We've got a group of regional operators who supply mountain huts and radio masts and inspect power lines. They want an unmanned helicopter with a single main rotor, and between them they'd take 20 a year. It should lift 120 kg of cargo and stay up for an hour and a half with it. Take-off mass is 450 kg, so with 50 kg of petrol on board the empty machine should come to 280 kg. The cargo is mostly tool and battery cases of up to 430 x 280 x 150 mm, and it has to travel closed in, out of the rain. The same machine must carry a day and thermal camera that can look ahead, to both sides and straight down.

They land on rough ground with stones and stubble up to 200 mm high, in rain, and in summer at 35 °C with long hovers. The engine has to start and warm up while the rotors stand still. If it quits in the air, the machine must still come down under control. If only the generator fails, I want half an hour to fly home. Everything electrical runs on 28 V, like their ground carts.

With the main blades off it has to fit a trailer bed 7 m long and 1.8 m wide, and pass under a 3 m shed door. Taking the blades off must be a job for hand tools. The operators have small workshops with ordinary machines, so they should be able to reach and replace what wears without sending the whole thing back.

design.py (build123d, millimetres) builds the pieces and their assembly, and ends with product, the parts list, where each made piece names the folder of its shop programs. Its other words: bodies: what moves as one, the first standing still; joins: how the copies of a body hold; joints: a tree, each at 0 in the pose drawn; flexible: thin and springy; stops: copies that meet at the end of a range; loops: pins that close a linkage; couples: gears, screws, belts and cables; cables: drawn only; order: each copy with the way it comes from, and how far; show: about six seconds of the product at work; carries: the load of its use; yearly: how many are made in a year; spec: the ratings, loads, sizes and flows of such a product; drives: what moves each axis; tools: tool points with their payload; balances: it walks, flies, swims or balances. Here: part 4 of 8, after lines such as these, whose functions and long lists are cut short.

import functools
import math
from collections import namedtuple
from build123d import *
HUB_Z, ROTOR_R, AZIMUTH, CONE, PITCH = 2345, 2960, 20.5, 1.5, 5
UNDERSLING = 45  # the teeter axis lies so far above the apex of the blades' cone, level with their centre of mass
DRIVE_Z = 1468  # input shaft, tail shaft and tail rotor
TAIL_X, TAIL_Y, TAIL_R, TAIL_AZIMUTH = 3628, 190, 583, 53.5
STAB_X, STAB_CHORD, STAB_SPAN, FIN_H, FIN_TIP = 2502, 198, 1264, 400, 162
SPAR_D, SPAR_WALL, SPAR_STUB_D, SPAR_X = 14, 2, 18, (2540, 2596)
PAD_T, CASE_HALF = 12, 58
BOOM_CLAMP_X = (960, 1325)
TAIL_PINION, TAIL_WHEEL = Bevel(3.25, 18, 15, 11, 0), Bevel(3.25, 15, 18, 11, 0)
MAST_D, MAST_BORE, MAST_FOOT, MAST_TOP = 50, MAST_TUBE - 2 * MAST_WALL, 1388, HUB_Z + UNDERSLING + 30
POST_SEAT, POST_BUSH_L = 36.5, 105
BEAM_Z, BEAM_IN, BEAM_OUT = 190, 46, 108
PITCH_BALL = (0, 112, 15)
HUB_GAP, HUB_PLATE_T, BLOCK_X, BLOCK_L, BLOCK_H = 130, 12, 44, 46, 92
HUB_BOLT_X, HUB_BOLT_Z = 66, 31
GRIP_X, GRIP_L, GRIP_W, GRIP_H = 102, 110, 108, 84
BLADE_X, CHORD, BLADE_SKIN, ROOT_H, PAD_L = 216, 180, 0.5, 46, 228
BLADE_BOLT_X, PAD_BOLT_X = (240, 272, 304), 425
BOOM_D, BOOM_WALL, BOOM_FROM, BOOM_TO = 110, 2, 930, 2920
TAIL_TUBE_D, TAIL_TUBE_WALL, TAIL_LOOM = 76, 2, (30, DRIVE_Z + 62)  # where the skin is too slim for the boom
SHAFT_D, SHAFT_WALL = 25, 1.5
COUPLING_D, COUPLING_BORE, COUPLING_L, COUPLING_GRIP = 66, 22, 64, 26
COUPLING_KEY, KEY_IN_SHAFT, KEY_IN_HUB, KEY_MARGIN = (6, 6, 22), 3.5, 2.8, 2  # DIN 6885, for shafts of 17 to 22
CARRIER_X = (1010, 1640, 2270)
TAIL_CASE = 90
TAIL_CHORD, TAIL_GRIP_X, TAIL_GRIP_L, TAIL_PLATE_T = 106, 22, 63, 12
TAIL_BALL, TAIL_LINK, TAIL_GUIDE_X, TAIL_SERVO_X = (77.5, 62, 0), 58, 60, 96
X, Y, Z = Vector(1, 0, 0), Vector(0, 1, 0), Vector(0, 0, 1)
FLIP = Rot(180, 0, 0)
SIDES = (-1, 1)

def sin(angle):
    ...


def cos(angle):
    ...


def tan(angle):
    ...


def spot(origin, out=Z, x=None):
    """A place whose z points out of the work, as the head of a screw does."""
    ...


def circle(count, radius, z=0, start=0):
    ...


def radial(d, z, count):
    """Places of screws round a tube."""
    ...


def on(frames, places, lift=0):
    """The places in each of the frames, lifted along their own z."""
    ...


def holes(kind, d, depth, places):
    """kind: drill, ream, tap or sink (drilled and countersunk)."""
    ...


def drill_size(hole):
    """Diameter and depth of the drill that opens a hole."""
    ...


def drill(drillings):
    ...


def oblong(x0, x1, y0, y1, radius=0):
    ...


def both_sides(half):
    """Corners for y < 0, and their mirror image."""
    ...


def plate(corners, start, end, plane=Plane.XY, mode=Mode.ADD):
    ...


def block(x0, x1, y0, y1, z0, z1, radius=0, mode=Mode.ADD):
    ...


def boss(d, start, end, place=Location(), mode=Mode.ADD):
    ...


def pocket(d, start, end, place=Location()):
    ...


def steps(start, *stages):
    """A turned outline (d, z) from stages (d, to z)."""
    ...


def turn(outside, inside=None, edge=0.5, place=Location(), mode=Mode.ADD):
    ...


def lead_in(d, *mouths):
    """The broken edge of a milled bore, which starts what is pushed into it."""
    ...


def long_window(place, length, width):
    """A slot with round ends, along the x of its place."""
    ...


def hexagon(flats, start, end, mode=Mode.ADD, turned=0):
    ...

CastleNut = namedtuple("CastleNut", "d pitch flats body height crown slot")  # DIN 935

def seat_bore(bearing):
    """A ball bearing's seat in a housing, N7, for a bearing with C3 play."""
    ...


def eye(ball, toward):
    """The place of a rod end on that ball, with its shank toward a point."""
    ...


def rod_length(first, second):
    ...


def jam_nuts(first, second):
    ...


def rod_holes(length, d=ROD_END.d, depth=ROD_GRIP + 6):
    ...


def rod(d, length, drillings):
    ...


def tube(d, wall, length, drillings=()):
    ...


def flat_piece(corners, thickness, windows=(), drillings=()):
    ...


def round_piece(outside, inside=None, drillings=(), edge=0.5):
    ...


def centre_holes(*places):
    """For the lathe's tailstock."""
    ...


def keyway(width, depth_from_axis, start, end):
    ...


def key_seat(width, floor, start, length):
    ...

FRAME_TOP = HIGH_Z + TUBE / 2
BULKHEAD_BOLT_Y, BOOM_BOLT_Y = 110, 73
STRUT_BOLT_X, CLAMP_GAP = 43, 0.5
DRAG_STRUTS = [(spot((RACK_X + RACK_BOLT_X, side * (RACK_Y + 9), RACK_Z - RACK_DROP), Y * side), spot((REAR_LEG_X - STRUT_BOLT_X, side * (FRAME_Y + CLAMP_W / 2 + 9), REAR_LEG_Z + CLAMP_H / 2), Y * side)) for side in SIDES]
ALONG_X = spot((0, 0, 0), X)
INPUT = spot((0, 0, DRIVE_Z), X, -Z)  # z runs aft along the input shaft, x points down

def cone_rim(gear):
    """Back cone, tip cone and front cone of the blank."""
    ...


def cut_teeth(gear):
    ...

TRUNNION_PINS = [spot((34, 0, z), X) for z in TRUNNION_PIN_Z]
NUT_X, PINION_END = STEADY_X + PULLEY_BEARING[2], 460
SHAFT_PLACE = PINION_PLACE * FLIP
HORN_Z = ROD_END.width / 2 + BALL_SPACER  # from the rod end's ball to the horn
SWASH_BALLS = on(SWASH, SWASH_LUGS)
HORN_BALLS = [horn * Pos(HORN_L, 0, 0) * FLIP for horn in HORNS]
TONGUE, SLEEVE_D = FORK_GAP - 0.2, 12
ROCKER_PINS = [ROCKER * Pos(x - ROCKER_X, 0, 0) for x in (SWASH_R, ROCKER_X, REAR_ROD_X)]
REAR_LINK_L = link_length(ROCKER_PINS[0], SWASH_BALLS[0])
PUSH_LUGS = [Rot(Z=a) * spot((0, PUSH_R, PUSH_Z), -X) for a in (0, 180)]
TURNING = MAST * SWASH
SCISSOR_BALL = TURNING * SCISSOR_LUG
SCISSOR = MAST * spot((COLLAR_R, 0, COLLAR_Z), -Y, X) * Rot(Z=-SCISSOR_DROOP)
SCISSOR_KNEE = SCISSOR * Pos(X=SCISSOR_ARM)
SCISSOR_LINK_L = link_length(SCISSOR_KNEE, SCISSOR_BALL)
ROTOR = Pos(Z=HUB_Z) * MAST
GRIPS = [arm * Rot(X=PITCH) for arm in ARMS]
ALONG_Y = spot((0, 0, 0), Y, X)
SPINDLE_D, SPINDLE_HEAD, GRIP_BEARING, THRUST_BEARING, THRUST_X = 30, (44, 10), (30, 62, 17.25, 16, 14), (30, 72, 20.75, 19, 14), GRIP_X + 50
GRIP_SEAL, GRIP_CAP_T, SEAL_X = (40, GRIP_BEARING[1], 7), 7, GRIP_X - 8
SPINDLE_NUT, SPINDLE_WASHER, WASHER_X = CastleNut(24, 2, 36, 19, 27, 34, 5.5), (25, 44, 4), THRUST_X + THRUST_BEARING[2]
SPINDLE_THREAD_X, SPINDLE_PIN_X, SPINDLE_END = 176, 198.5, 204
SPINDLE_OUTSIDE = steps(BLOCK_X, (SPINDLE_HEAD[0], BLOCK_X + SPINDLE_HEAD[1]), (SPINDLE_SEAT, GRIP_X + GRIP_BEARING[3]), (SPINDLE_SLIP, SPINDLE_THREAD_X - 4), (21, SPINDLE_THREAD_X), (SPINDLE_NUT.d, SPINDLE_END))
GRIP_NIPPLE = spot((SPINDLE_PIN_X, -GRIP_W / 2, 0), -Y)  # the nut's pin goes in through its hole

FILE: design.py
SPINDLE_HOLES = holes("drill", 4, SPINDLE_NUT.d + 1, [spot((0, -SPINDLE_NUT.d / 2, SPINDLE_PIN_X), -Y)])
SPINDLE_PLACE = spot((0, 0, 0), X, -Z)
GRIP_SPACER = tuple(steps(GRIP_X + GRIP_BEARING[3], (d, WASHER_X - THRUST_BEARING[3])) for d in (38, SPINDLE_D + 0.1))  # faced to the length that takes out the play
BLOCK_BORE, GRIP_SEATS = SPINDLE_D - 0.05, [GRIP_BEARING[1] - 0.08, THRUST_BEARING[1] - 0.08]


def make_spindle():
    with BuildPart() as part:
        turn(SPINDLE_OUTSIDE)
        centre_holes(Pos(Z=SPINDLE_END))
        drill(SPINDLE_HOLES)
    return part.part


def make_grip_spacer():
    return round_piece(*GRIP_SPACER)


def make_grip_cap():
    return round_piece(steps(0, (THRUST_BEARING[1] + 0.3, GRIP_CAP_T)), steps(0, (THRUST_BEARING[1] - 6, GRIP_CAP_T - 2), (0, GRIP_CAP_T)))


# The bolts that take a blade's pull in shear have ground shanks, which reach through every joint face
BLOCK_BOLTS, BLOCK_FIT = [spot((HUB_BOLT_X, y * HUB_GAP / 2, z * HUB_BOLT_Z), Y * y) for y in SIDES for z in SIDES], 8
BLOCK_HOLES = holes("ream", 12, BLOCK_FIT, BLOCK_BOLTS) + holes("tap", 12, 22, on(BLOCK_BOLTS, [Pos(Z=-BLOCK_FIT)]))


def make_spindle_block():
    with BuildPart() as part:
        block(BLOCK_X, BLOCK_X + BLOCK_L, -HUB_GAP / 2, HUB_GAP / 2, -BLOCK_H / 2, BLOCK_H / 2)
        boss(84, BLOCK_X + BLOCK_L, SEAL_X - 2, ALONG_X)
        boss(GRIP_SEAL[0], SEAL_X - 2, GRIP_X, ALONG_X)  # carries the seal's lip, and bears on the inner ring
        pocket(BLOCK_BORE, BLOCK_X, GRIP_X, ALONG_X)
        pocket(SPINDLE_HEAD[0] + 1, BLOCK_X, BLOCK_X + SPINDLE_HEAD[1], ALONG_X)
        drill(BLOCK_HOLES)
    return part.part


GRIP_END, STRAP_T = GRIP_X + GRIP_L, 14
STRAP_BOLTS = [Pos(x, y * 44, GRIP_H / 2 + STRAP_T) for x in (GRIP_X + 28, GRIP_END - 26) for y in SIDES]
# The pitch horn's screws stand either side of the outer strap bolt, and their ground shanks reach into the grip
PITCH_HORN_T, HORN_FOOT_T, HORN_FOOT_END, HORN_FIT = 20, 12, GRIP_END - 2, 3
HORN_BOLTS = [spot((x, GRIP_W / 2 + HORN_FOOT_T, PITCH_BALL[2]), Y) for x in (GRIP_X + 45, GRIP_END - 11)]
GRIP_HOLES = (holes("ream", 10, GRIP_H + 1, on(Location(), STRAP_BOLTS, -STRAP_T)) + holes("ream", 8, HORN_FIT, on(Location(), HORN_BOLTS, -HORN_FOOT_T))
              + holes("tap", 8, 11, on(Location(), HORN_BOLTS, -HORN_FOOT_T - HORN_FIT)) + holes("tap", 6, 19, [GRIP_NIPPLE]))


def make_blade_grip():
    with BuildPart() as part:
        plate(oblong(-GRIP_W / 2, GRIP_W / 2, -GRIP_H / 2, GRIP_H / 2, 3), GRIP_X, GRIP_END, Plane.YZ)
        boss(70, SEAL_X, GRIP_X, ALONG_X)
        pocket(GRIP_SEATS[0], SEAL_X, GRIP_X + GRIP_BEARING[2], ALONG_X)
        pocket(54, GRIP_X, GRIP_END, ALONG_X)
        pocket(GRIP_SEATS[1], THRUST_X, GRIP_END, ALONG_X)
        lead_in(GRIP_SEATS[0], spot((SEAL_X, 0, 0), -X))
        lead_in(GRIP_SEATS[1], spot((GRIP_END, 0, 0), X))
        drill(GRIP_HOLES)
    return part.part


STRAP_FROM, STRAP_TO, STRAP_TIP, STRAP_SEAT = GRIP_X + 10, 326, 38, 36
STRAP_SIDE = [(STRAP_FROM, GRIP_H / 2), (GRIP_END + 2, GRIP_H / 2), (GRIP_END + 2, ROOT_H / 2), (STRAP_TO, ROOT_H / 2), (STRAP_TO, STRAP_TIP), (GRIP_END, GRIP_H / 2 + STRAP_T), (STRAP_FROM, GRIP_H / 2 + STRAP_T)]
STRAP_PLAN = both_sides([(STRAP_FROM, -GRIP_W / 2 - 1, 12), (GRIP_END, -GRIP_W / 2 - 1, 60), (STRAP_TO, -24, 20)])
BLADE_BOLTS = [Pos(x, 0, STRAP_SEAT) for x in BLADE_BOLT_X]
STRAP_HOLES = holes("ream", 10, STRAP_T + 1, STRAP_BOLTS) + holes("ream", 12, STRAP_SEAT - ROOT_H / 2 + 1, BLADE_BOLTS)


def make_blade_strap():
    with BuildPart() as part:
        plate(STRAP_SIDE, -60, 60, Plane.XZ)
        plate(STRAP_PLAN, 0, 70, mode=Mode.INTERSECT)
        for place in BLADE_BOLTS:
            pocket(28, 0, 30, place)
        drill(STRAP_HOLES)
    return part.part


PITCH_HORN = [(HORN_Z, PITCH_BALL[1] - 9), (86, PITCH_BALL[1] - 9, 30), (GRIP_X + 14, GRIP_W / 2), (HORN_FOOT_END, GRIP_W / 2), (HORN_FOOT_END, GRIP_W / 2 + HORN_FOOT_T, 3), (GRIP_X + 36, GRIP_W / 2 + HORN_FOOT_T, 4), (98, PITCH_BALL[1] + 9, 40), (HORN_Z, PITCH_BALL[1] + 9)]
PITCH_HORN_PLACE = Pos(Z=PITCH_BALL[2] - PITCH_HORN_T / 2)
PITCH_LUG = spot(PITCH_BALL, -X)
PITCH_HORN_HOLES = holes("ream", 8, HORN_FOOT_T + 1, on(PITCH_HORN_PLACE.inverse(), HORN_BOLTS)) + holes("tap", 8, 18, on(PITCH_HORN_PLACE.inverse(), [PITCH_LUG], -HORN_Z))


def make_pitch_horn():
    return flat_piece(PITCH_HORN, PITCH_HORN_T, drillings=PITCH_HORN_HOLES)


def foil(chord, station, ratio=0.12):
    """Half the thickness of the symmetric section at a share of its chord."""
    return 5 * ratio * chord * (0.2969 * math.sqrt(station) - 0.126 * station - 0.3516 * station ** 2 + 0.2843 * station ** 3 - 0.1015 * station ** 4)

def foil_points(chord, lead, start=0.0, end=1.0, inset=0.0, count=14, ratio=0.12):
    """Points along the upper side from the nose; the nose lies at +lead."""
    shares = [(math.sqrt(start) + (math.sqrt(end) - math.sqrt(start)) * k / count) ** 2 for k in range(count + 1)]
    return [Vector(lead - s * chord, foil(chord, s, ratio) - inset) for s in shares]


def foil_face(upper):
    lower = [Vector(p.X, -p.Y) for p in upper]
    if upper[0].Y < 1e-6:
        section = Edge.make_spline([*lower[:0:-1], *upper])
        return Face(Wire([section.trim(0, 0.5), section.trim(0.5, 1), Edge.make_line(upper[-1], lower[-1])]))
    return Face(Wire([Edge.make_spline(upper), Edge.make_line(upper[-1], lower[-1]), Edge.make_spline(lower), Edge.make_line(lower[0], upper[0])]))


BLADE_LEAD, BLADE_END, SKIN_FROM, SKIN_LAP, GLUE = 0.25 * CHORD, ROTOR_R - 6, 0.35, 13, 0.05
BLADE_NOSE = foil_points(CHORD, BLADE_LEAD, 0, SKIN_FROM)
CREST, TRAILING_EDGE = BLADE_NOSE[-1], Vector(BLADE_LEAD - CHORD, BLADE_SKIN + GLUE)
SKIN_SLOPE = math.degrees(math.atan2((CREST - TRAILING_EDGE).Y, (CREST - TRAILING_EDGE).X))
BLADE_SKIN_OUTLINE = oblong(BLADE_X, BLADE_END, -round((CREST - TRAILING_EDGE).length, 1), -0.1)
BLADE_SKINS = [Pos(0, CREST.X, side * CREST.Y) * Rot(X=side * SKIN_SLOPE) * Pos(Z=-BLADE_SKIN * (side > 0)) for side in SIDES]
SPAR_BACK, SPAR_LIP, CHANNEL_HALF = -11, CREST.X - SKIN_LAP, 6.8
SPAR_VOID = oblong(9, 27, -5.5, 5.5, 5)
ROOT_BOLTS_X = (*BLADE_BOLT_X, PAD_BOLT_X)
# Set screws in a bore behind the tip balance the rotor: six of them, jammed on each other and set with thread locker, outweigh 1% of a blade. The tip is screwed on over them
WEIGHT_D, WEIGHT_L, WEIGHT_ROOM, WEIGHT_BORE, TIP_SCREW = 12, 12, 6, spot((BLADE_END, -1, 0), X), spot((BLADE_END + 2.5, 35, 0), X)
BLADE_HOLES = (holes("ream", 12, 24, [Pos(x, 0, foil(CHORD, 0.3)) for x in ROOT_BOLTS_X]) + holes("tap", WEIGHT_D, WEIGHT_ROOM * WEIGHT_L, [WEIGHT_BORE])
               + holes("tap", 4, 15, [TIP_SCREW * Pos(Z=-2.5)]))
# A tab on the trailing edge is bent to track the blades between two steps of the pitch links
TRIM_TAB, TRIM_TAB_PLACE = oblong(-75, 75, -14, 16, 3), BLADE_SKINS[0] * Pos(0.75 * ROTOR_R, BLADE_SKIN_OUTLINE[0][1], -BLADE_SKIN - GLUE)


def make_blade_skin():
    return flat_piece(BLADE_SKIN_OUTLINE, BLADE_SKIN)


def make_trim_tab():
    return flat_piece(TRIM_TAB, BLADE_SKIN)


def under_skin(y):
    return y, CREST.Y - (CREST.X - y) * tan(SKIN_SLOPE) - BLADE_SKIN - GLUE


def nose_face(*behind):
    """The blade's nose, closed by corners of its upper side."""
    lower = [Vector(p.X, -p.Y) for p in BLADE_NOSE]
    nose, corners = Edge.make_spline([*lower[:0:-1], *BLADE_NOSE]), [Vector(c) for c in both_sides([(CREST.X, CREST.Y), *behind])]
    return Face(Wire([nose.trim(0, 0.5), nose.trim(0.5, 1), *[Edge.make_line(a, b) for a, b in zip(corners, corners[1:])]]))


def spar_face():
    return nose_face(under_skin(CREST.X), under_skin(SPAR_LIP), (SPAR_LIP, CHANNEL_HALF), (SPAR_BACK, CHANNEL_HALF))


def make_blade_spar():
    with BuildPart() as part:
        plate(spar_face(), BLADE_X, BLADE_END, Plane.YZ)
        plate(SPAR_VOID, BLADE_X, BLADE_END, Plane.YZ, Mode.SUBTRACT)
        drill(BLADE_HOLES)
    return part.part


BLADE_CORE = both_sides([under_skin(TRAILING_EDGE.X + 14), under_skin(SPAR_LIP - GLUE), (SPAR_LIP - GLUE, CHANNEL_HALF - GLUE), (SPAR_BACK - GLUE, CHANNEL_HALF - GLUE)])


def make_blade_core():
    with BuildPart() as part:
        plate(BLADE_CORE, BLADE_X, BLADE_END, Plane.YZ)
    return part.part


PAD_SECTION = foil_points(CHORD, BLADE_LEAD, 0.05, SKIN_FROM, -0.06)


def pad_face(side):
    under = [Vector(p.X, side * p.Y) for p in PAD_SECTION]
    rim = [under[-1], Vector(under[-1].X, side * 20), Vector(under[-1].X + 3, side * ROOT_H / 2), Vector(under[0].X - 9, side * ROOT_H / 2), Vector(under[0].X, side * 14), under[0]]
    return Face(Wire([Edge.make_spline(under), *[Edge.make_line(a, b) for a, b in zip(rim, rim[1:])]]))


def pad_holes(side):
    return holes("ream", 12, ROOT_H / 2, [spot((x, 0, side * ROOT_H / 2), Z * side) for x in ROOT_BOLTS_X])


def root_pad(side):
    with BuildPart() as part:
        plate(pad_face(side), BLADE_X, BLADE_X + PAD_L, Plane.YZ)
        drill(pad_holes(side))
    return part.part


BLADE_PLUG, BLADE_CAP_T = oblong(9.15, 26.85, -5.35, 5.35, 4.9), 1  # the plug locates the tip in the spar


def make_blade_tip():
    with BuildPart() as part:
        plate(nose_face((TRAILING_EDGE.X, TRAILING_EDGE.Y)), BLADE_END, ROTOR_R, Plane.YZ)
        plate(BLADE_PLUG, BLADE_END - 40, BLADE_END, Plane.YZ)
        pocket(4, BLADE_END - 40, ROTOR_R, spot((0, 18, 0), X))  # drains the spar
        pocket(4.4, -3, 0, TIP_SCREW)
        pocket(7.6, 0, 4, TIP_SCREW)
    return part.part


def make_blade_cap():
    """Closes spar and core at the root."""
    with BuildPart() as part:
        plate(nose_face((TRAILING_EDGE.X, TRAILING_EDGE.Y)), 0, BLADE_CAP_T)
    return part.part


def make_upper_root_pad():
    return root_pad(1)


def make_lower_root_pad():
    return root_pad(-1)


# ---- The beam above the hub takes the push rods' motion to the pitch links
BEAM = ROTOR * spot((0, 0, BEAM_Z), X, Y)
POST_LOW, POST_SLOT = UNDERSLING - 70, oblong(-5.05, 5.05, UNDERSLING - 48, UNDERSLING + 33, 5.04)
POST_BUSH_FOOT = MAST_TOP - HUB_Z - POST_BUSH_L
POST_BUSH = (steps(POST_BUSH_FOOT, (POST_SEAT + 0.07, POST_BUSH_FOOT + 12), (25, UNDERSLING - 20), (POST_SEAT + 0.07, MAST_TOP - HUB_Z), (46, MAST_TOP - HUB_Z + 4)), steps(POST_BUSH_FOOT, (18, MAST_TOP - HUB_Z + 4)))
POST_BUSH_HOLES = holes("drill", 10.2, POST_SEAT + 1, on(Pos(Z=UNDERSLING), TRUNNION_PINS, POST_SEAT / 2 - 34))
POST_OUTSIDE = steps(POST_LOW, (17.9, BEAM_Z + 11))
POST_HOLES = holes("ream", SLEEVE_D, 19, [spot((9, 0, BEAM_Z), X)])


def make_beam_post():
    with BuildPart() as part:
        turn(POST_OUTSIDE)
        plate(POST_SLOT, -10, 10, Plane.YZ, Mode.SUBTRACT)  # the trunnion's pins key it
        drill(POST_HOLES)
    return part.part


def make_post_bush():
    return round_piece(*POST_BUSH, POST_BUSH_HOLES)


PUSH_RODS = [(TURNING * lug, BEAM * Pos(X=side * BEAM_IN)) for lug, side in zip(PUSH_LUGS, (1, -1))]
PITCH_LINKS = [(grip * PITCH_LUG, BEAM * Pos(X=side * BEAM_OUT)) for grip, side in zip(GRIPS, (1, -1))]
SERVO_RODS = list(zip(HORN_BALLS, [ROCKER_PINS[2], *SWASH_BALLS[1:]]))
RODS = SERVO_RODS + PUSH_RODS + PITCH_LINKS
ROD_SIZES = {"Rear rod": (20, rod_length(*RODS[0])), "Servo rod": (16, rod_length(*RODS[1])), "Push rod": (13, rod_length(*RODS[3])), "Pitch link": (16, rod_length(*RODS[5]))}
HINGED_LINKS = [(eye(ROCKER_PINS[0], SWASH_BALLS[0].position), SWASH_BALLS[0], REAR_LINK_L), (eye(SCISSOR_KNEE, SCISSOR_BALL.position), SCISSOR_BALL, SCISSOR_LINK_L)]
STRUT_BALLS = [ball for ends in DRAG_STRUTS for ball in ends]
BALLS = [ball for ends in RODS + DRAG_STRUTS for ball in ends] + [ball for _, ball, _ in HINGED_LINKS]
EYES = [eye(a, b.position) for ends in RODS + DRAG_STRUTS for a, b in (ends, ends[::-1])] + [eye(ball, hinge.position) for hinge, ball, _ in HINGED_LINKS]
JAM_NUTS = [place for ends in RODS + DRAG_STRUTS for place in jam_nuts(*ends)] + [hinge * spot((length, 0, 0), X) for hinge, _, length in HINGED_LINKS]
LUG_BALLS = [*HORN_BALLS, *SWASH_BALLS, *[ends[0] for ends in PUSH_RODS + PITCH_LINKS], SCISSOR_BALL]
FORK_BALLS = [ROCKER_PINS[2], *[ends[1] for ends in PUSH_RODS + PITCH_LINKS]]
FORK_PINS = [*ROCKER_PINS[:2], SCISSOR, SCISSOR_KNEE, BEAM]


def make_rear_rod():
    return rod(*ROD_SIZES["Rear rod"], rod_holes(ROD_SIZES["Rear rod"][1]))


def make_servo_rod():
    return rod(*ROD_SIZES["Servo rod"], rod_holes(ROD_SIZES["Servo rod"][1]))


def make_push_rod():
    return rod(*ROD_SIZES["Push rod"], rod_holes(ROD_SIZES["Push rod"][1]))


def make_pitch_link():
    return rod(*ROD_SIZES["Pitch link"], rod_holes(ROD_SIZES["Pitch link"][1]))


# ======== Boom and tail drive

TAIL = Pos(TAIL_X, 0, DRIVE_Z)
TAIL_INPUT = TAIL * spot((0, 0, 0), X, Y)  # z runs aft to the gears' apex
TAIL_OUTPUT = TAIL * spot((0, 0, 0), Y, (cos(TAIL_AZIMUTH), 0, sin(TAIL_AZIMUTH)))  # z runs out to the rotor, x along a blade
HALF_CASE, TAIL_FLANGE = TAIL_CASE / 2, 6
TAIL_TUBE_FROM, TAIL_TUBE_TO = BOOM_TO + 4, TAIL_X - HALF_CASE - TAIL_FLANGE - 7
BOOM_BORE, TAIL_TUBE_BORE = BOOM_D - 2 * BOOM_WALL, TAIL_TUBE_D - 2 * TAIL_TUBE_WALL
BOOM_L, TAIL_TUBE_L, SPIGOT_D, SPIGOT_L = BOOM_TO - BOOM_FROM, TAIL_TUBE_TO - TAIL_TUBE_FROM, TAIL_TUBE_BORE + 0.4, 50


SHAFT_BEARING, CARRIER_W, TUBE_PLAY = (25, 47, 12), 16, 0.3
CARRIER_SCREWS, SPIGOT_SCREWS = radial(BOOM_D, CARRIER_W / 2, 2), radial(TAIL_TUBE_D, -84, 4)
CARRIERS = [INPUT * Pos(Z=x) for x in CARRIER_X]
CARRIER = (steps(0, (BOOM_BORE - 2 * TUBE_PLAY, CARRIER_W)), steps(0, (42, 4), (seat_bore(SHAFT_BEARING), CARRIER_W)))
CARRIER_HOLES = holes("tap", 5, 8.6, on(Location(), CARRIER_SCREWS, -BOOM_WALL - TUBE_PLAY)) + holes("drill", 20, CARRIER_W + 1, circle(6, 38, CARRIER_W, 30))
# The reducer is glued and screwed into both tubes, and holds the shaft's last bearing
REDUCER_PLACE, REDUCER_SEAT = INPUT * Pos(Z=BOOM_TO), -1
REDUCER = (steps(-40, (BOOM_BORE - 2 * TUBE_PLAY, 0), (BOOM_D, 4), (TAIL_TUBE_BORE - 2 * TUBE_PLAY, 50)), steps(-40, (93, -4), (42, REDUCER_SEAT), (seat_bore(SHAFT_BEARING), REDUCER_SEAT + SHAFT_BEARING[2]), (59, 50)))
REDUCER_SCREWS = radial(BOOM_D, -22, 4), radial(TAIL_TUBE_D, 32, 4)
REDUCER_HOLES = [hole for places, wall in zip(REDUCER_SCREWS, (BOOM_WALL, TAIL_TUBE_WALL)) for hole in holes("tap", 5, 7.5, on(Location(), places, -wall - TUBE_PLAY))]
BOOM_SCREWS = on(CARRIERS, CARRIER_SCREWS) + on(REDUCER_PLACE, REDUCER_SCREWS[0])
TAIL_TUBE_SCREWS = on(REDUCER_PLACE, REDUCER_SCREWS[1]) + on(TAIL_INPUT, SPIGOT_SCREWS)
BOOM_HOLES, TAIL_TUBE_HOLES = (holes("drill", 5.2, 3.5, on(Pos(Z=-x) * INPUT.inverse(), places)) for x, places in ((BOOM_FROM, BOOM_SCREWS), (TAIL_TUBE_FROM, TAIL_TUBE_SCREWS)))
# The shaft carries 26 to 35 N m in hover and 69 at full pedal. Keys, pins and the hexagon take that torque; the hubs' clamps only take out the play and hold them lengthwise.
# The rear coupling is fitted to the tail pinion on the bench. Its other hub slides on the hexagon of the drive plug, so nothing is tightened inside the tube.
DRIVE_FLATS, DRIVE_HEX_L, DRIVE_COLLAR, PLUG_D, PLUG_L, STUB_L = 17, 26, 2, SHAFT_D - 2 * SHAFT_WALL - 0.3, 50, 66
TAIL_PINION_END = -150
REAR_COUPLING_X = TAIL_X + TAIL_PINION_END - COUPLING_L + COUPLING_GRIP
SHAFT_FROM, SHAFT_TO = PINION_END + COUPLING_L - 2 * COUPLING_GRIP + STUB_L, REAR_COUPLING_X - 6
SHAFT_PLUG = steps(-PLUG_L, (PLUG_D, 0), (SHAFT_D, DRIVE_COLLAR), (COUPLING_BORE - 0.02, STUB_L))
SHAFT_PLUG_PLACE, SHAFT_PLUG_SEAT = Pos(Z=SHAFT_FROM) * FLIP, (COUPLING_BORE / 2 - KEY_IN_SHAFT, STUB_L - KEY_MARGIN - COUPLING_KEY[2])
DRIVE_PLUG = [*steps(-PLUG_L, (PLUG_D, 0), (SHAFT_D - 1, DRIVE_COLLAR), (19.5, DRIVE_COLLAR + DRIVE_HEX_L - 3)), (14, DRIVE_COLLAR + DRIVE_HEX_L)]
DRIVE_PINS = [Rot(Z=a) * spot((SHAFT_D / 2, 0, z), X) for a, z in ((0, -16), (90, -36))]
DRIVE_PLUG_HOLES = holes("drill", 5, SHAFT_D, on(Location(), DRIVE_PINS, -SHAFT_WALL - 0.15))
SHAFT_HOLES = holes("drill", 5, SHAFT_D + 1, on([FLIP, Pos(Z=SHAFT_TO - SHAFT_FROM)], DRIVE_PINS))
HUB_CLAMP_SCREWS = [spot((6, 17.2, z), X) for z in (10, COUPLING_L - 10)]
# A tooth of the tail pinion points into a gap of the wheel
TAIL_PINION_PLACE = TAIL_INPUT * Rot(Z=180 + 180 / TAIL_PINION.teeth - (180 - TAIL_AZIMUTH) * TAIL_WHEEL.teeth / TAIL_PINION.teeth)
COUPLINGS = [SHAFT_PLACE * Pos(Z=PINION_END - COUPLING_GRIP), TAIL_PINION_PLACE * Pos(Z=REAR_COUPLING_X - TAIL_X)]
HEXAGON_CLOCK = (COUPLINGS[1].inverse() * SHAFT_PLACE).orientation.Z


def make_bearing_carrier():
    return round_piece(*CARRIER, CARRIER_HOLES)


def make_boom_reducer():
    return round_piece(*REDUCER, REDUCER_HOLES)


def make_tail_drive_shaft():
    return tube(SHAFT_D, SHAFT_WALL, SHAFT_TO - SHAFT_FROM, SHAFT_HOLES)


def make_boom_tube():
    return tube(BOOM_D, BOOM_WALL, BOOM_L, BOOM_HOLES)


def make_tail_tube():
    with BuildPart() as part:
        add(tube(TAIL_TUBE_D, TAIL_TUBE_WALL, TAIL_TUBE_L, TAIL_TUBE_HOLES))
        pocket(SPIGOT_D, TAIL_TUBE_L - SPIGOT_L, TAIL_TUBE_L)  # sized for the tail gearbox
    return part.part


def make_shaft_plug():
    with BuildPart() as part:
        turn(SHAFT_PLUG)
        key_seat(COUPLING_KEY[0], *SHAFT_PLUG_SEAT, COUPLING_KEY[2])
        drill(DRIVE_PLUG_HOLES)
    return part.part


def make_drive_plug():
    with BuildPart() as part:
        hexagon(DRIVE_FLATS, DRIVE_COLLAR, DRIVE_COLLAR + DRIVE_HEX_L)
        boss(SHAFT_D, DRIVE_PLUG[0][1], DRIVE_COLLAR)
        turn(DRIVE_PLUG, mode=Mode.INTERSECT)
        drill(DRIVE_PLUG_HOLES)
    return part.part


def coupling(bore, clamps, keyed_from):
    """A disc coupling, with a keyway, a slit and a screw in each clamping hub."""
    with BuildPart() as part:
        turn(steps(0, (44, 20), (COUPLING_D, 26), (COUPLING_D - 6, 30), (COUPLING_D, 34), (COUPLING_D - 6, 38), (COUPLING_D, 44), (44, COUPLING_L)), bore, edge=0)
        keyway(COUPLING_KEY[0], bore[-1][0] / 2 + KEY_IN_HUB, keyed_from, COUPLING_L)
        for place in clamps:
            block(-0.5, 0.5, 0, 23, place.position.Z - 10, place.position.Z + 10, mode=Mode.SUBTRACT)
            pocket(9, 0, 20, place)
            pocket(5.3, -6, 0, place)
            pocket(5, -24, 0, place)
    return part.part


def make_front_coupling():
    """Bored through: it is slid back along the shaft plug, and worn belts come out between the shaft ends."""
    return coupling(steps(0, (COUPLING_BORE, COUPLING_GRIP), (COUPLING_BORE + 1, COUPLING_L - COUPLING_GRIP), (COUPLING_BORE, COUPLING_L)), HUB_CLAMP_SCREWS, 0)


def make_rear_coupling():
    with BuildPart() as part:
        add(coupling(steps(0, (14, COUPLING_L - COUPLING_GRIP), (TAIL_SHAFT_D, COUPLING_L)), HUB_CLAMP_SCREWS[1:], COUPLING_L - COUPLING_GRIP))
        hexagon(DRIVE_FLATS + 0.1, 0, COUPLING_GRIP, Mode.SUBTRACT, HEXAGON_CLOCK)
        turn([(22, 0), (DRIVE_FLATS, 2.5)], edge=0, mode=Mode.SUBTRACT)
    return part.part


SADDLE_H, SADDLE_T, SADDLE_HALF, BOOM_CAP_H = DRIVE_Z - FRAME_TOP - PAD_T, 24, BOOM_BOLT_Y + 14, BOOM_D / 2 + 8
BOOM_CLAMPS = [spot((x, 0, DRIVE_Z), Z, Y) for x in BOOM_CLAMP_X]
BOOM_BOLTS = [Pos(y * BOOM_BOLT_Y, 0, 22) for y in SIDES]
SADDLE_HOLES = holes("drill", 10.5, SADDLE_H + 1, on(Location(), BOOM_BOLTS, -22 - CLAMP_GAP))
BOOM_CAP_HOLES = holes("drill", 10.5, 23, BOOM_BOLTS)


def make_boom_saddle():
    half = [(30, -SADDLE_H - 10, 10), (44, -SADDLE_H, 10), (SADDLE_HALF, -SADDLE_H), (SADDLE_HALF, -CLAMP_GAP)]  # its belly hangs between the frame's pads
    with BuildPart() as part:
        plate([*half, *[(-c[0], *c[1:]) for c in reversed(half)]], -SADDLE_T / 2, SADDLE_T / 2, Plane.XZ)
        pocket(BOOM_D, -20, 20, ALONG_Y)
        drill(SADDLE_HOLES)
    return part.part


def make_boom_cap():
    half = [(SADDLE_HALF, CLAMP_GAP), (SADDLE_HALF, 22, 3), (62, 22, 5.5), (42, BOOM_CAP_H, 48)]
    with BuildPart() as part:
        plate([*half, *[(-c[0], *c[1:]) for c in reversed(half)]], -SADDLE_T / 2, SADDLE_T / 2, Plane.XZ)
        pocket(BOOM_D, -20, 20, ALONG_Y)
        drill(BOOM_CAP_HOLES)
    return part.part


# ---- Stabiliser
# The panels slide on the spars, and the fins' screws clamp them against the ribs; with them off, the boom shells come off along the spars
STAB_RIB_T, STAB_RIB_HALF, STAB_ROOT, FIN_RIB_T, FIN_RIB_H, WING_WALL = 20, 88, 107, 24, 26, 1.2
STAB_RIB = both_sides([(-STAB_RIB_HALF, -14, 3), (0, -74, 60), (STAB_RIB_HALF, -14, 3)])
STAB_RIB_HOLES = holes("ream", SPAR_D + 0.03, 26, [spot((y * STAB_RIB_HALF, 0, STAB_RIB_T / 2), X * y) for y in SIDES])
STAB_RIBS = [spot((x - STAB_RIB_T / 2, 0, DRIVE_Z), X, Y) for x in SPAR_X]
SPAR_FROM, STAB_TIP = STAB_RIB_HALF - 26, STAB_SPAN / 2 - FIN_RIB_T / 2 + 6
SPAR_L = STAB_TIP - SPAR_FROM - 0.5
SPARS = [spot((x, y * SPAR_FROM, DRIVE_Z), Y * y) for y in SIDES for x in SPAR_X]
SPAR_PLUG, SPAR_PLUG_HOLES = steps(SPAR_L - 30, (SPAR_D - 2 * SPAR_WALL - 0.2, SPAR_L)), holes("tap", 6, 16, [Pos(Z=SPAR_L)])
STAB_SIDES = [spot((STAB_X, 0, DRIVE_Z), Y * side, -X) for side in SIDES]  # z runs out along the span, x forward
STAB_JOINT = (STAB_ROOT + STAB_TIP) / 2


def make_stabiliser_rib():
    with BuildPart() as part:
        plate(STAB_RIB, 0, STAB_RIB_T)
        pocket(BOOM_D + 0.2, 0, STAB_RIB_T)
        drill(STAB_RIB_HOLES)
        for hole in STAB_RIB_HOLES:
            pocket(hole.d, -drill_size(hole)[1], 0, hole.place)  # the reamer runs to the drill's depth
    return part.part


def make_stabiliser_spar():
    return tube(SPAR_D, SPAR_WALL, SPAR_L)


def make_spar_plug():
    return round_piece(SPAR_PLUG, None, SPAR_PLUG_HOLES)


def wing(start, end, stations, bore, rake=0, stubs_from=None):
    """A hollow panel with a sleeve for each spar; rake follows the taper of the boom, and stubs reach through its skin."""
    with BuildPart() as part:
        plate(foil_face(foil_points(STAB_CHORD, 0)), start - 20, end)
        plate(foil_face(foil_points(STAB_CHORD, 0, 0.02, 0.88, WING_WALL)), start + 3, end - 2, mode=Mode.SUBTRACT)
        for x in stations:
            boss(max(bore + 3.2, 10), start, end - 1, Pos(X=x))
            block(x - 3, x + 3, -10.3, 10.3, start, end - 1)
        plate([(1, start), (-STAB_CHORD - 1, start - rake), (-STAB_CHORD - 1, start - 30), (1, start - 30)], -20, 20, Plane.XZ, Mode.SUBTRACT)
        for x in stations:
            if stubs_from:
                boss(SPAR_STUB_D, stubs_from, start + 1, Pos(X=x))
            pocket(bore, start - 30, end, Pos(X=x))
        for x in (-16, (stations[0] + stations[1]) / 2, -120):
            pocket(8, end - 3, end, Pos(X=x))  # lets the powder out
    return part.part


SPAR_STATIONS = [STAB_X - x for x in SPAR_X]


def make_stabiliser_root():  # the panel is printed in two lengths
    return wing(STAB_ROOT, STAB_JOINT, SPAR_STATIONS, SPAR_D + 0.3, 11, STAB_RIB_HALF)


def make_stabiliser_panel():
    return wing(STAB_JOINT, STAB_TIP, SPAR_STATIONS, SPAR_D + 0.3)


FIN_RIB = [(0, 0, 11), (0, FIN_RIB_T, 11), (-110, FIN_RIB_T, 200), (-STAB_CHORD, FIN_RIB_T / 2 + 2), (-STAB_CHORD, FIN_RIB_T / 2 - 2), (-110, 0, 200)]
FIN_RIB_PLACES = [side * Pos(0, FIN_RIB_H / 2, STAB_TIP) * Rot(X=90) for side in STAB_SIDES]
FIN_SCREWS = [spot((x, FIN_RIB_T, FIN_RIB_H / 2), Y) for x in SPAR_STATIONS]
# A fin's front peg locates it, the rear one aligns it in a slot, and the middle one stands free in the epoxy paste
FIN_PEG_X, FIN_PEG_D, FIN_SOCKET_D, FIN_FREE_D, FIN_SLOT_L = (-18, -66, -118), 9.8, 10, 10.6, 12
FIN_SOCKETS = [Pos(x, FIN_RIB_T / 2, FIN_RIB_H) for x in FIN_PEG_X]
FIN_RIB_HOLES = holes("drill", 6.6, FIN_RIB_T + 1, FIN_SCREWS) + holes("drill", FIN_SOCKET_D, FIN_RIB_H + 1, FIN_SOCKETS[:1]) + holes("drill", FIN_FREE_D, FIN_RIB_H + 1, FIN_SOCKETS[1:2])
FIN_SLOT = long_window(FIN_SOCKETS[2], FIN_SLOT_L, FIN_SOCKET_D)


def make_fin():
    """Its pegs are glued in the fin's rib."""
    height = (FIN_H - FIN_RIB_H) / 2
    with BuildPart() as part:
        add(Solid.make_loft([foil_face(foil_points(chord, lead)).outer_wire().moved(Pos(Z=z)) for chord, lead, z in ((STAB_CHORD, 0, 0), (FIN_TIP, -5, height))], ruled=True))
        add(Solid.make_loft([foil_face(foil_points(chord, lead, 0.02, 0.85, WING_WALL)).outer_wire().moved(Pos(Z=z)) for chord, lead, z in ((STAB_CHORD, 0, 2), (FIN_TIP, -5, height - 2))], ruled=True), mode=Mode.SUBTRACT)
        for x in FIN_PEG_X:
            boss(FIN_PEG_D, -12, 0, Pos(X=x))
            pocket(5.5, -12, 3, Pos(X=x))
    return part.part


def make_fin_rib():
    return flat_piece(FIN_RIB, FIN_RIB_H, [FIN_SLOT], FIN_RIB_HOLES)


FINS = [rib_place * Pos(0, FIN_RIB_T / 2, FIN_RIB_H / 2) * Rot(X=a) * Pos(Z=FIN_RIB_H / 2) for rib_place in FIN_RIB_PLACES for a in (0, 180)]

# ---- Tail gearbox, half filled with fluid grease; its covers lie on flange sealant
TAIL_BEARING, NEAR_BEARING, TAIL_SHAFT_D = (20, 42, 12), (15, 32, 9), 20
TAIL_PINION_BACK, TAIL_WHEEL_BACK, CARTRIDGE_FRONT = -34, -38, -106
INPUT_BORE, OUTPUT_BORE = 66, 68
TAIL_SEAT, TAIL_SLIP, NEAR_SHAFT_SEAT, WHEEL_SEAT = TAIL_SHAFT_D + 0.01, TAIL_SHAFT_D - 0.05, NEAR_BEARING[0] + 0.01, 16.05  # the bearings' seats are m5; the slider's track leaves room for its nickel
TAIL_PINION_RIM, TAIL_WHEEL_RIM = cone_rim(TAIL_PINION), cone_rim(TAIL_WHEEL)
TAIL_PINION_OUTSIDE = [*steps(TAIL_PINION_END, (TAIL_SHAFT_D, TAIL_PINION_BACK - TAIL_BEARING[2]), (TAIL_SEAT, TAIL_PINION_BACK), (26, TAIL_PINION_BACK + 1.5)), (TAIL_PINION_RIM[0][0], TAIL_PINION_BACK + 1.5), *TAIL_PINION_RIM[:3]]
TAIL_PINION_INSIDE = [(0, TAIL_PINION_END), (0, TAIL_PINION_RIM[3][1]), TAIL_PINION_RIM[3], TAIL_PINION_RIM[2]]
TAIL_WHEEL_OUTSIDE = [*steps(TAIL_WHEEL_BACK, (22, TAIL_WHEEL_BACK + 1.5)), (TAIL_WHEEL_RIM[0][0], TAIL_WHEEL_BACK + 1.5), *TAIL_WHEEL_RIM[:3]]
TAIL_WHEEL_FACE = TAIL_WHEEL_RIM[3][1]
TAIL_WHEEL_INSIDE = [(16, TAIL_WHEEL_BACK), (16, TAIL_WHEEL_FACE), TAIL_WHEEL_RIM[3], TAIL_WHEEL_RIM[2]]
TAIL_PINION_SLEEVE = (steps(TAIL_PINION_END + COUPLING_GRIP, (26, CARTRIDGE_FRONT)), steps(TAIL_PINION_END + COUPLING_GRIP, (TAIL_SHAFT_D + 0.1, CARTRIDGE_FRONT)))
TAIL_PINION_SPACER = tuple(steps(CARTRIDGE_FRONT + TAIL_BEARING[2], (d, TAIL_PINION_BACK - TAIL_BEARING[2])) for d in (26, TAIL_SHAFT_D + 0.1))
WHEEL_KEY, SLIDER_KEY = (5, 5, 12), (4, 4, 45)
TAIL_PINION_SEAT = (TAIL_SHAFT_D / 2 - KEY_IN_SHAFT, TAIL_PINION_END + KEY_MARGIN)


def make_tail_pinion():
    with BuildPart() as part:
        turn(TAIL_PINION_OUTSIDE, TAIL_PINION_INSIDE)
        cut_teeth(TAIL_PINION)
        centre_holes(Pos(Z=TAIL_PINION_END) * FLIP)
        key_seat(COUPLING_KEY[0], *TAIL_PINION_SEAT, COUPLING_KEY[2])
    return part.part


def make_tail_wheel():
    with BuildPart() as part:
        turn(TAIL_WHEEL_OUTSIDE, TAIL_WHEEL_INSIDE)
        cut_teeth(TAIL_WHEEL)
        keyway(WHEEL_KEY[0], 10.3, TAIL_WHEEL_BACK, 0)
    return part.part


def make_tail_pinion_spacer():
    return round_piece(*TAIL_PINION_SPACER)


def make_tail_pinion_sleeve():
    return round_piece(*TAIL_PINION_SLEEVE)


INPUT_SCREWS = [Pos(x * 22.6, y * 33, -HALF_CASE - TAIL_FLANGE) * FLIP for x in SIDES for y in SIDES]
COVER_SCREWS = [Pos(x * 33, y * 22.6, HALF_CASE + TAIL_FLANGE) for x in SIDES for y in SIDES]
TAIL_COVERS = [TAIL * spot((0, 0, 0), Y * side, X) for side in SIDES]
TAIL_SERVO = TAIL * spot((TAIL_SERVO_X, 0, 0), Y, X)
GUIDE_BLOCK_T = 2 * (TAIL_GUIDE_X - HALF_CASE)
TAIL_SERVO_FOOT = HALF_CASE + GUIDE_BLOCK_T - TAIL_SERVO_X
TAIL_SERVO_SCREWS = [spot((TAIL_SERVO_FOOT + 5, y * 27, z), X) for y in SIDES for z in (-14, 14)]
TAIL_FILLER = Pos(0, 10, HALF_CASE)
TAIL_CASE_HOLES = (holes("tap", 4, 11.2, on(TAIL.inverse(), on(TAIL_INPUT, INPUT_SCREWS) + on(TAIL_COVERS, COVER_SCREWS), -TAIL_FLANGE))
                   + holes("tap", 5, 12, on(TAIL.inverse() * TAIL_SERVO, TAIL_SERVO_SCREWS, -5 - GUIDE_BLOCK_T)) + holes("tap", 12, 12, [TAIL_FILLER]))


def make_tail_case():
    with BuildPart() as part:
        plate([(-HALF_CASE, -HALF_CASE), (HALF_CASE, -HALF_CASE, 16), (HALF_CASE, HALF_CASE, 16), (-HALF_CASE, HALF_CASE)], -HALF_CASE, HALF_CASE, Plane.XZ)
        pocket(OUTPUT_BORE, -HALF_CASE, HALF_CASE, ALONG_Y)
        pocket(INPUT_BORE, -HALF_CASE, -6, ALONG_X)
        drill(TAIL_CASE_HOLES)
    return part.part


TAIL_CARTRIDGE = (steps(CARTRIDGE_FRONT, (SPIGOT_D - 0.12, -HALF_CASE - TAIL_FLANGE), (TAIL_CASE, -HALF_CASE), (INPUT_BORE - 0.12, TAIL_PINION_BACK - 0.5)),
                  steps(CARTRIDGE_FRONT, (seat_bore(TAIL_BEARING), CARTRIDGE_FRONT + TAIL_BEARING[2]), (37, TAIL_PINION_BACK - TAIL_BEARING[2]), (seat_bore(TAIL_BEARING), TAIL_PINION_BACK - 0.5)))

TAIL_CARTRIDGE_HOLES = holes("drill", 4.3, TAIL_FLANGE + 1, [p * Pos(Z=-TAIL_FLANGE) * FLIP for p in INPUT_SCREWS]) + holes("tap", 5, 10, on(Location(), SPIGOT_SCREWS, (SPIGOT_D - 0.12 - TAIL_TUBE_D) / 2))
TAIL_CARTRIDGE_HOLES += holes("drill", 9, 48, [Rot(Z=a + b) * Pos(28.5, 0, CARTRIDGE_FRONT) * FLIP for a in range(0, 360, 90) for b in (22, 45, 68)])  # these lighten it
COVER_HOLES = holes("drill", 4.3, TAIL_FLANGE + 1, COVER_SCREWS)
NEAR_SEAT, FAR_SEAT, FAR_END, TAIL_SHAFT_END = -TAIL_WHEEL_BACK + NEAR_BEARING[2], 66, 80, TAIL_Y + 24
NEAR_COVER = (steps(-TAIL_WHEEL_BACK + 0.5, (OUTPUT_BORE - 0.12, HALF_CASE), (TAIL_CASE - 1, HALF_CASE + TAIL_FLANGE), (64, HALF_CASE + 11)), steps(-TAIL_WHEEL_BACK + 0.5, (seat_bore(NEAR_BEARING), NEAR_SEAT), (27, NEAR_SEAT + 3), (0, HALF_CASE + 11)))
FAR_COVER = (steps(HALF_CASE - 6, (OUTPUT_BORE - 0.12, HALF_CASE), (TAIL_CASE - 1, HALF_CASE + TAIL_FLANGE), (52, FAR_END)), steps(HALF_CASE - 6, (seat_bore(TAIL_BEARING), FAR_SEAT), (34.92, FAR_END)))
TAIL_SHAFT_OUTSIDE = steps(-NEAR_SEAT, (NEAR_SHAFT_SEAT, TAIL_WHEEL_BACK), (WHEEL_SEAT, TAIL_WHEEL_FACE), (21, FAR_SEAT - TAIL_BEARING[2] - 6), (25, FAR_SEAT - TAIL_BEARING[2]), (TAIL_SEAT, FAR_SEAT), (TAIL_SLIP, TAIL_SHAFT_END))
TAIL_HUB_PIN = spot((0, 0, TAIL_Y), Y)  # the teeter pin: pressed into the shaft, and locked by a set screw
TAIL_SHAFT_HOLES = holes("ream", 8, TAIL_SHAFT_D + 1, [TAIL_HUB_PIN * Pos(Z=TAIL_SHAFT_D / 2)]) + holes("tap", 5, 23, [Pos(Z=TAIL_SHAFT_END)])
WHEEL_KEY_SEAT, SLIDER_KEY_SEAT = (5, TAIL_WHEEL_BACK + 1), (7.6, 100)


def make_tail_rotor_shaft():
    with BuildPart() as part:
        turn(TAIL_SHAFT_OUTSIDE)
        centre_holes(Pos(Z=-NEAR_SEAT) * FLIP)
        key_seat(WHEEL_KEY[0], *WHEEL_KEY_SEAT, WHEEL_KEY[2])
        key_seat(SLIDER_KEY[0], *SLIDER_KEY_SEAT, SLIDER_KEY[2])
        drill(TAIL_SHAFT_HOLES)
    return part.part


def make_tail_cartridge():
    return round_piece(*TAIL_CARTRIDGE, TAIL_CARTRIDGE_HOLES)


def make_near_cover():
    return round_piece(*NEAR_COVER, COVER_HOLES)


def make_far_cover():
    return round_piece(*FAR_COVER, COVER_HOLES)


# ======== Tail rotor. In a blade's frame x runs along the span, y toward the leading edge and z toward the boom.

TAIL_ARMS = [TAIL_OUTPUT * Pos(Z=TAIL_Y) * Rot(Z=a) * FLIP for a in (0, 180)]
TAIL_GRIPS = [arm * Rot(X=-PITCH) for arm in TAIL_ARMS]
SPAN = spot((0, 0, 0), X, Y)  # z runs along the span, x toward the leading edge
TAIL_SPANS = on(TAIL_GRIPS, [SPAN])
# The hub teeters on its pin until the ends of its slot meet the shaft. The pitch balls stand off that axis, so a blade that flaps takes off its own pitch
TAIL_TEETER, TAIL_HUB_D, TAIL_TEETER_BUSH = 6, 42, (8, 10, 10)
TAIL_SLOT_W = TAIL_SHAFT_D + 0.1
TAIL_SLOT_L = round(TAIL_SLIP / cos(TAIL_TEETER) + TAIL_HUB_D * tan(TAIL_TEETER), 1)
TAIL_HUB_PLACE = TAIL_OUTPUT * Pos(Z=TAIL_Y) * spot((0, 0, 0), X, Z)
# A blade pulls with 24 kN on a roller thrust bearing that is rated 50 kN, and is guided by two bushes. The castle nut is torqued on the collar's cone seat, and pinned.
# A lip seal and the fork, on flange sealant, close the grip. Grease goes in inboard of the bearing and is flung out through it; the plug at the nut's pin lets the old grease out
TAIL_THRUST_BEARING, THRUST_WASHER_T, TAIL_THRUST_X, TAIL_SEAL = (30, 52, 16), 4.25, TAIL_GRIP_X + 18, (20, 35, 7)
INNER_BUSH, OUTER_BUSH, TAIL_NUT = (20, 23, 10), (50, 55, 12), CastleNut(16, 1.5, 24, 13, 19, 22, 4.5)
TAIL_COLLAR_X, TAIL_GRIP_END = TAIL_THRUST_X + TAIL_THRUST_BEARING[2], TAIL_GRIP_X + TAIL_GRIP_L
TAIL_JOURNAL, TAIL_CONE_X, TAIL_NUT_X = INNER_BUSH[0] - 0.04, TAIL_COLLAR_X + 1, TAIL_COLLAR_X + 7
TAIL_COLLAR_FROM, TAIL_COLLAR_TO = TAIL_COLLAR_X - 10, TAIL_COLLAR_X + OUTER_BUSH[2]
TAIL_PIN_X, TAIL_SPINDLE_END = TAIL_NUT_X + 15.5, TAIL_NUT_X + 20.5
TAIL_COLLAR = (steps(TAIL_COLLAR_FROM, (TAIL_THRUST_BEARING[0] - 0.04, TAIL_COLLAR_X), (OUTER_BUSH[0] - 0.06, TAIL_COLLAR_TO)),
               [*steps(TAIL_COLLAR_FROM, (INNER_BUSH[0], TAIL_CONE_X - 0.02)), *steps(TAIL_CONE_X + 1.73, (16.5, TAIL_NUT_X), (44, TAIL_COLLAR_TO))])
TAIL_SPINDLE = [(TAIL_HUB_D, TAIL_GRIP_X - 0.2), (22.6, TAIL_GRIP_X - 0.2), *steps(TAIL_GRIP_X + 1.2, (TAIL_JOURNAL, TAIL_CONE_X)), *steps(TAIL_CONE_X + 1.98, (TAIL_NUT.d, TAIL_SPINDLE_END))]
TAIL_HUB_OUTSIDE = [*[(d, -z) for d, z in reversed(TAIL_SPINDLE)], *TAIL_SPINDLE]
TAIL_THREADS = [(TAIL_NUT.d, TAIL_NUT.pitch, z * (TAIL_NUT_X - 1), z * TAIL_SPINDLE_END) for z in SIDES]
TAIL_GRIP_D, TAIL_BARREL_D = 74, 59
TAIL_PLUG = spot((-TAIL_GRIP_D / 2, 0, TAIL_PIN_X), -X)  # the nut's pin goes in through its hole
TAIL_NIPPLE, GREASE_WAY = spot((-TAIL_BARREL_D / 2, 0, TAIL_THRUST_X - 5), -X), Pos(-14.2, 0, TAIL_THRUST_X)
TAIL_HUB_HOLES = (holes("ream", TAIL_TEETER_BUSH[1], TAIL_HUB_D + 1, [spot((0, TAIL_HUB_D / 2, 0), Y)])
                  + holes("drill", 4, TAIL_NUT.d + 1, on(TAIL_HUB_PLACE.inverse(), on(TAIL_SPANS, [TAIL_PLUG]), (TAIL_NUT.d - TAIL_GRIP_D) / 2)))


def make_tail_hub():
    with BuildPart() as part:
        turn(TAIL_HUB_OUTSIDE)
        centre_holes(Pos(Z=TAIL_SPINDLE_END))
        plate(oblong(-TAIL_SLOT_W / 2, TAIL_SLOT_W / 2, -TAIL_SLOT_L / 2, TAIL_SLOT_L / 2, TAIL_SLOT_W / 2), -TAIL_HUB_D, TAIL_HUB_D, Plane.YZ, Mode.SUBTRACT)
        drill(TAIL_HUB_HOLES)
    return part.part


def make_tail_collar():
    return round_piece(*TAIL_COLLAR)


TAIL_GRIP = (steps(TAIL_GRIP_X, (42, TAIL_GRIP_X + 8), (TAIL_BARREL_D, TAIL_COLLAR_X - 2), (62, TAIL_GRIP_END - 19), (TAIL_GRIP_D, TAIL_GRIP_END)),
             steps(TAIL_GRIP_X, (TAIL_SEAL[1] - 0.08, TAIL_GRIP_X + TAIL_SEAL[2]), (INNER_BUSH[1], TAIL_THRUST_X), (TAIL_THRUST_BEARING[1] + 0.3, TAIL_COLLAR_X), (OUTER_BUSH[1], TAIL_GRIP_END)))
ROOT_SCREWS = circle(4, 32.3, TAIL_GRIP_END + TAIL_PLATE_T, 45)
TAIL_GRIP_HOLES = holes("tap", 6, 15, on(Location(), ROOT_SCREWS, -TAIL_PLATE_T)) + holes("tap", 6, 13.5, [TAIL_NIPPLE]) + holes("drill", 2.5, 5, [GREASE_WAY]) + holes("tap", 5, 10.5, [TAIL_PLUG])
TAIL_LEAD, TAIL_FLAT, TAIL_WALL, TAB_W, TAB_T, TAIL_END = 0.3 * TAIL_CHORD, 6.1, 1.75, 11, 2.4, TAIL_R - 4
# The fork closes the grip, and holds the blade between its cheeks on three fitted bolts
FORK_X, FORK_END, FORK_HALF, CHEEK_W, CHEEK_T = TAIL_GRIP_END + TAIL_PLATE_T, 167, 30, 24, 6
SPAR_W, SPAR_TIP_W, SPAR_T, SPAR_END, TAIL_BLADE_X = 22, 10, 8, 480, FORK_X + 7
SPAR_BOLTS = [Pos(x, 0, TAIL_FLAT + CHEEK_T) for x in (115, 135, 155)]
SPAR_RIVETS = [Pos(x, 0, TAIL_FLAT) for x in range(220, 530, 50)]  # the last one holds the tip
TAIL_PLUG_L = 68
EDGE_RIVETS = [Pos(x, TAIL_LEAD - TAIL_CHORD + TAB_W / 2, TAB_T / 2) for x in range(115, 570, 56)]
FORK_FLANGE = both_sides([(-FORK_HALF, -FORK_HALF), (FORK_HALF, -FORK_HALF), (FORK_HALF, -8), (TAIL_BALL[1] + 9, -8)])
FORK_CHEEKS = both_sides([(FORK_X - 1, -FORK_HALF), (FORK_X, -FORK_HALF), (FORK_X, -TAIL_FLAT - CHEEK_T, 5.5), (FORK_END, -TAIL_FLAT - CHEEK_T, 3), (FORK_END, -TAIL_FLAT), (FORK_X, -TAIL_FLAT, TAIL_FLAT)])
TAIL_FORK_HOLES = (holes("drill", 6.6, TAIL_PLATE_T + 1, on(SPAN, ROOT_SCREWS)) + holes("tap", 6, TAIL_PLATE_T + 1, [spot((FORK_X, TAIL_BALL[1], 0), X)])
                   + holes("ream", 6, 2 * (TAIL_FLAT + CHEEK_T) + 1, SPAR_BOLTS))
TAIL_SPAR = both_sides([(TAIL_BLADE_X, -SPAR_W / 2), (FORK_END + 20, -SPAR_W / 2), (SPAR_END, -SPAR_TIP_W / 2, 4)])
TAIL_SPAR_HOLES = holes("ream", 6, SPAR_T + 1, on(Pos(Z=SPAR_T - TAIL_FLAT - CHEEK_T), SPAR_BOLTS)) + holes("drill", 4.1, SPAR_T + 1, on(Pos(Z=SPAR_T - TAIL_FLAT), SPAR_RIVETS[:-1]))
# Two bores in the nose take set screws of up to 30 through the tip, which outweigh 1% of a blade; they are set with thread locker
TAIL_WEIGHT_BORES, TAIL_DRAINS = ([spot((TAIL_END, y, 0), X) for y in places] for places in ((15.5, 23.5), (7, -17)))
TAIL_BLADE_HOLES = holes("ream", 6, 13, on(Pos(Z=-CHEEK_T), SPAR_BOLTS)) + holes("drill", 4.1, 13, SPAR_RIVETS) + holes("drill", 3.1, 4, EDGE_RIVETS) + holes("tap", 5, 30, TAIL_WEIGHT_BORES)
TAIL_EDGE, TAIL_SHOULDER = TAIL_LEAD - TAIL_CHORD, -14
TAIL_SECTION = both_sides([(TAIL_EDGE, -TAB_T / 2), (TAIL_EDGE + TAB_W, -TAB_T / 2), (TAIL_SHOULDER, -TAIL_FLAT, 40), (12, -TAIL_FLAT, 50), (24, -4.7, 20), (TAIL_LEAD, -2.9, 2.6)])
# The section has one cell: it holds the spar in front, and follows the skin behind it
TAIL_TAPER = (TAIL_FLAT - TAB_T / 2) / (TAIL_SHOULDER - TAIL_EDGE - TAB_W)
TAIL_CELL = [(round(TAIL_SHOULDER - (TAIL_FLAT - TAIL_WALL - half) / TAIL_TAPER, 1), -half) for half in (1.05, SPAR_T / 2 + 0.1)]
TAIL_VOID = both_sides([*TAIL_CELL, (SPAR_W / 2 + 0.15, TAIL_CELL[-1][1])])


def make_tail_blade():
    with BuildPart() as part:
        plate(TAIL_SECTION, TAIL_BLADE_X, TAIL_END, Plane.YZ)
        plate(TAIL_VOID, TAIL_BLADE_X, TAIL_END, Plane.YZ, Mode.SUBTRACT)
        drill(TAIL_BLADE_HOLES)
    return part.part
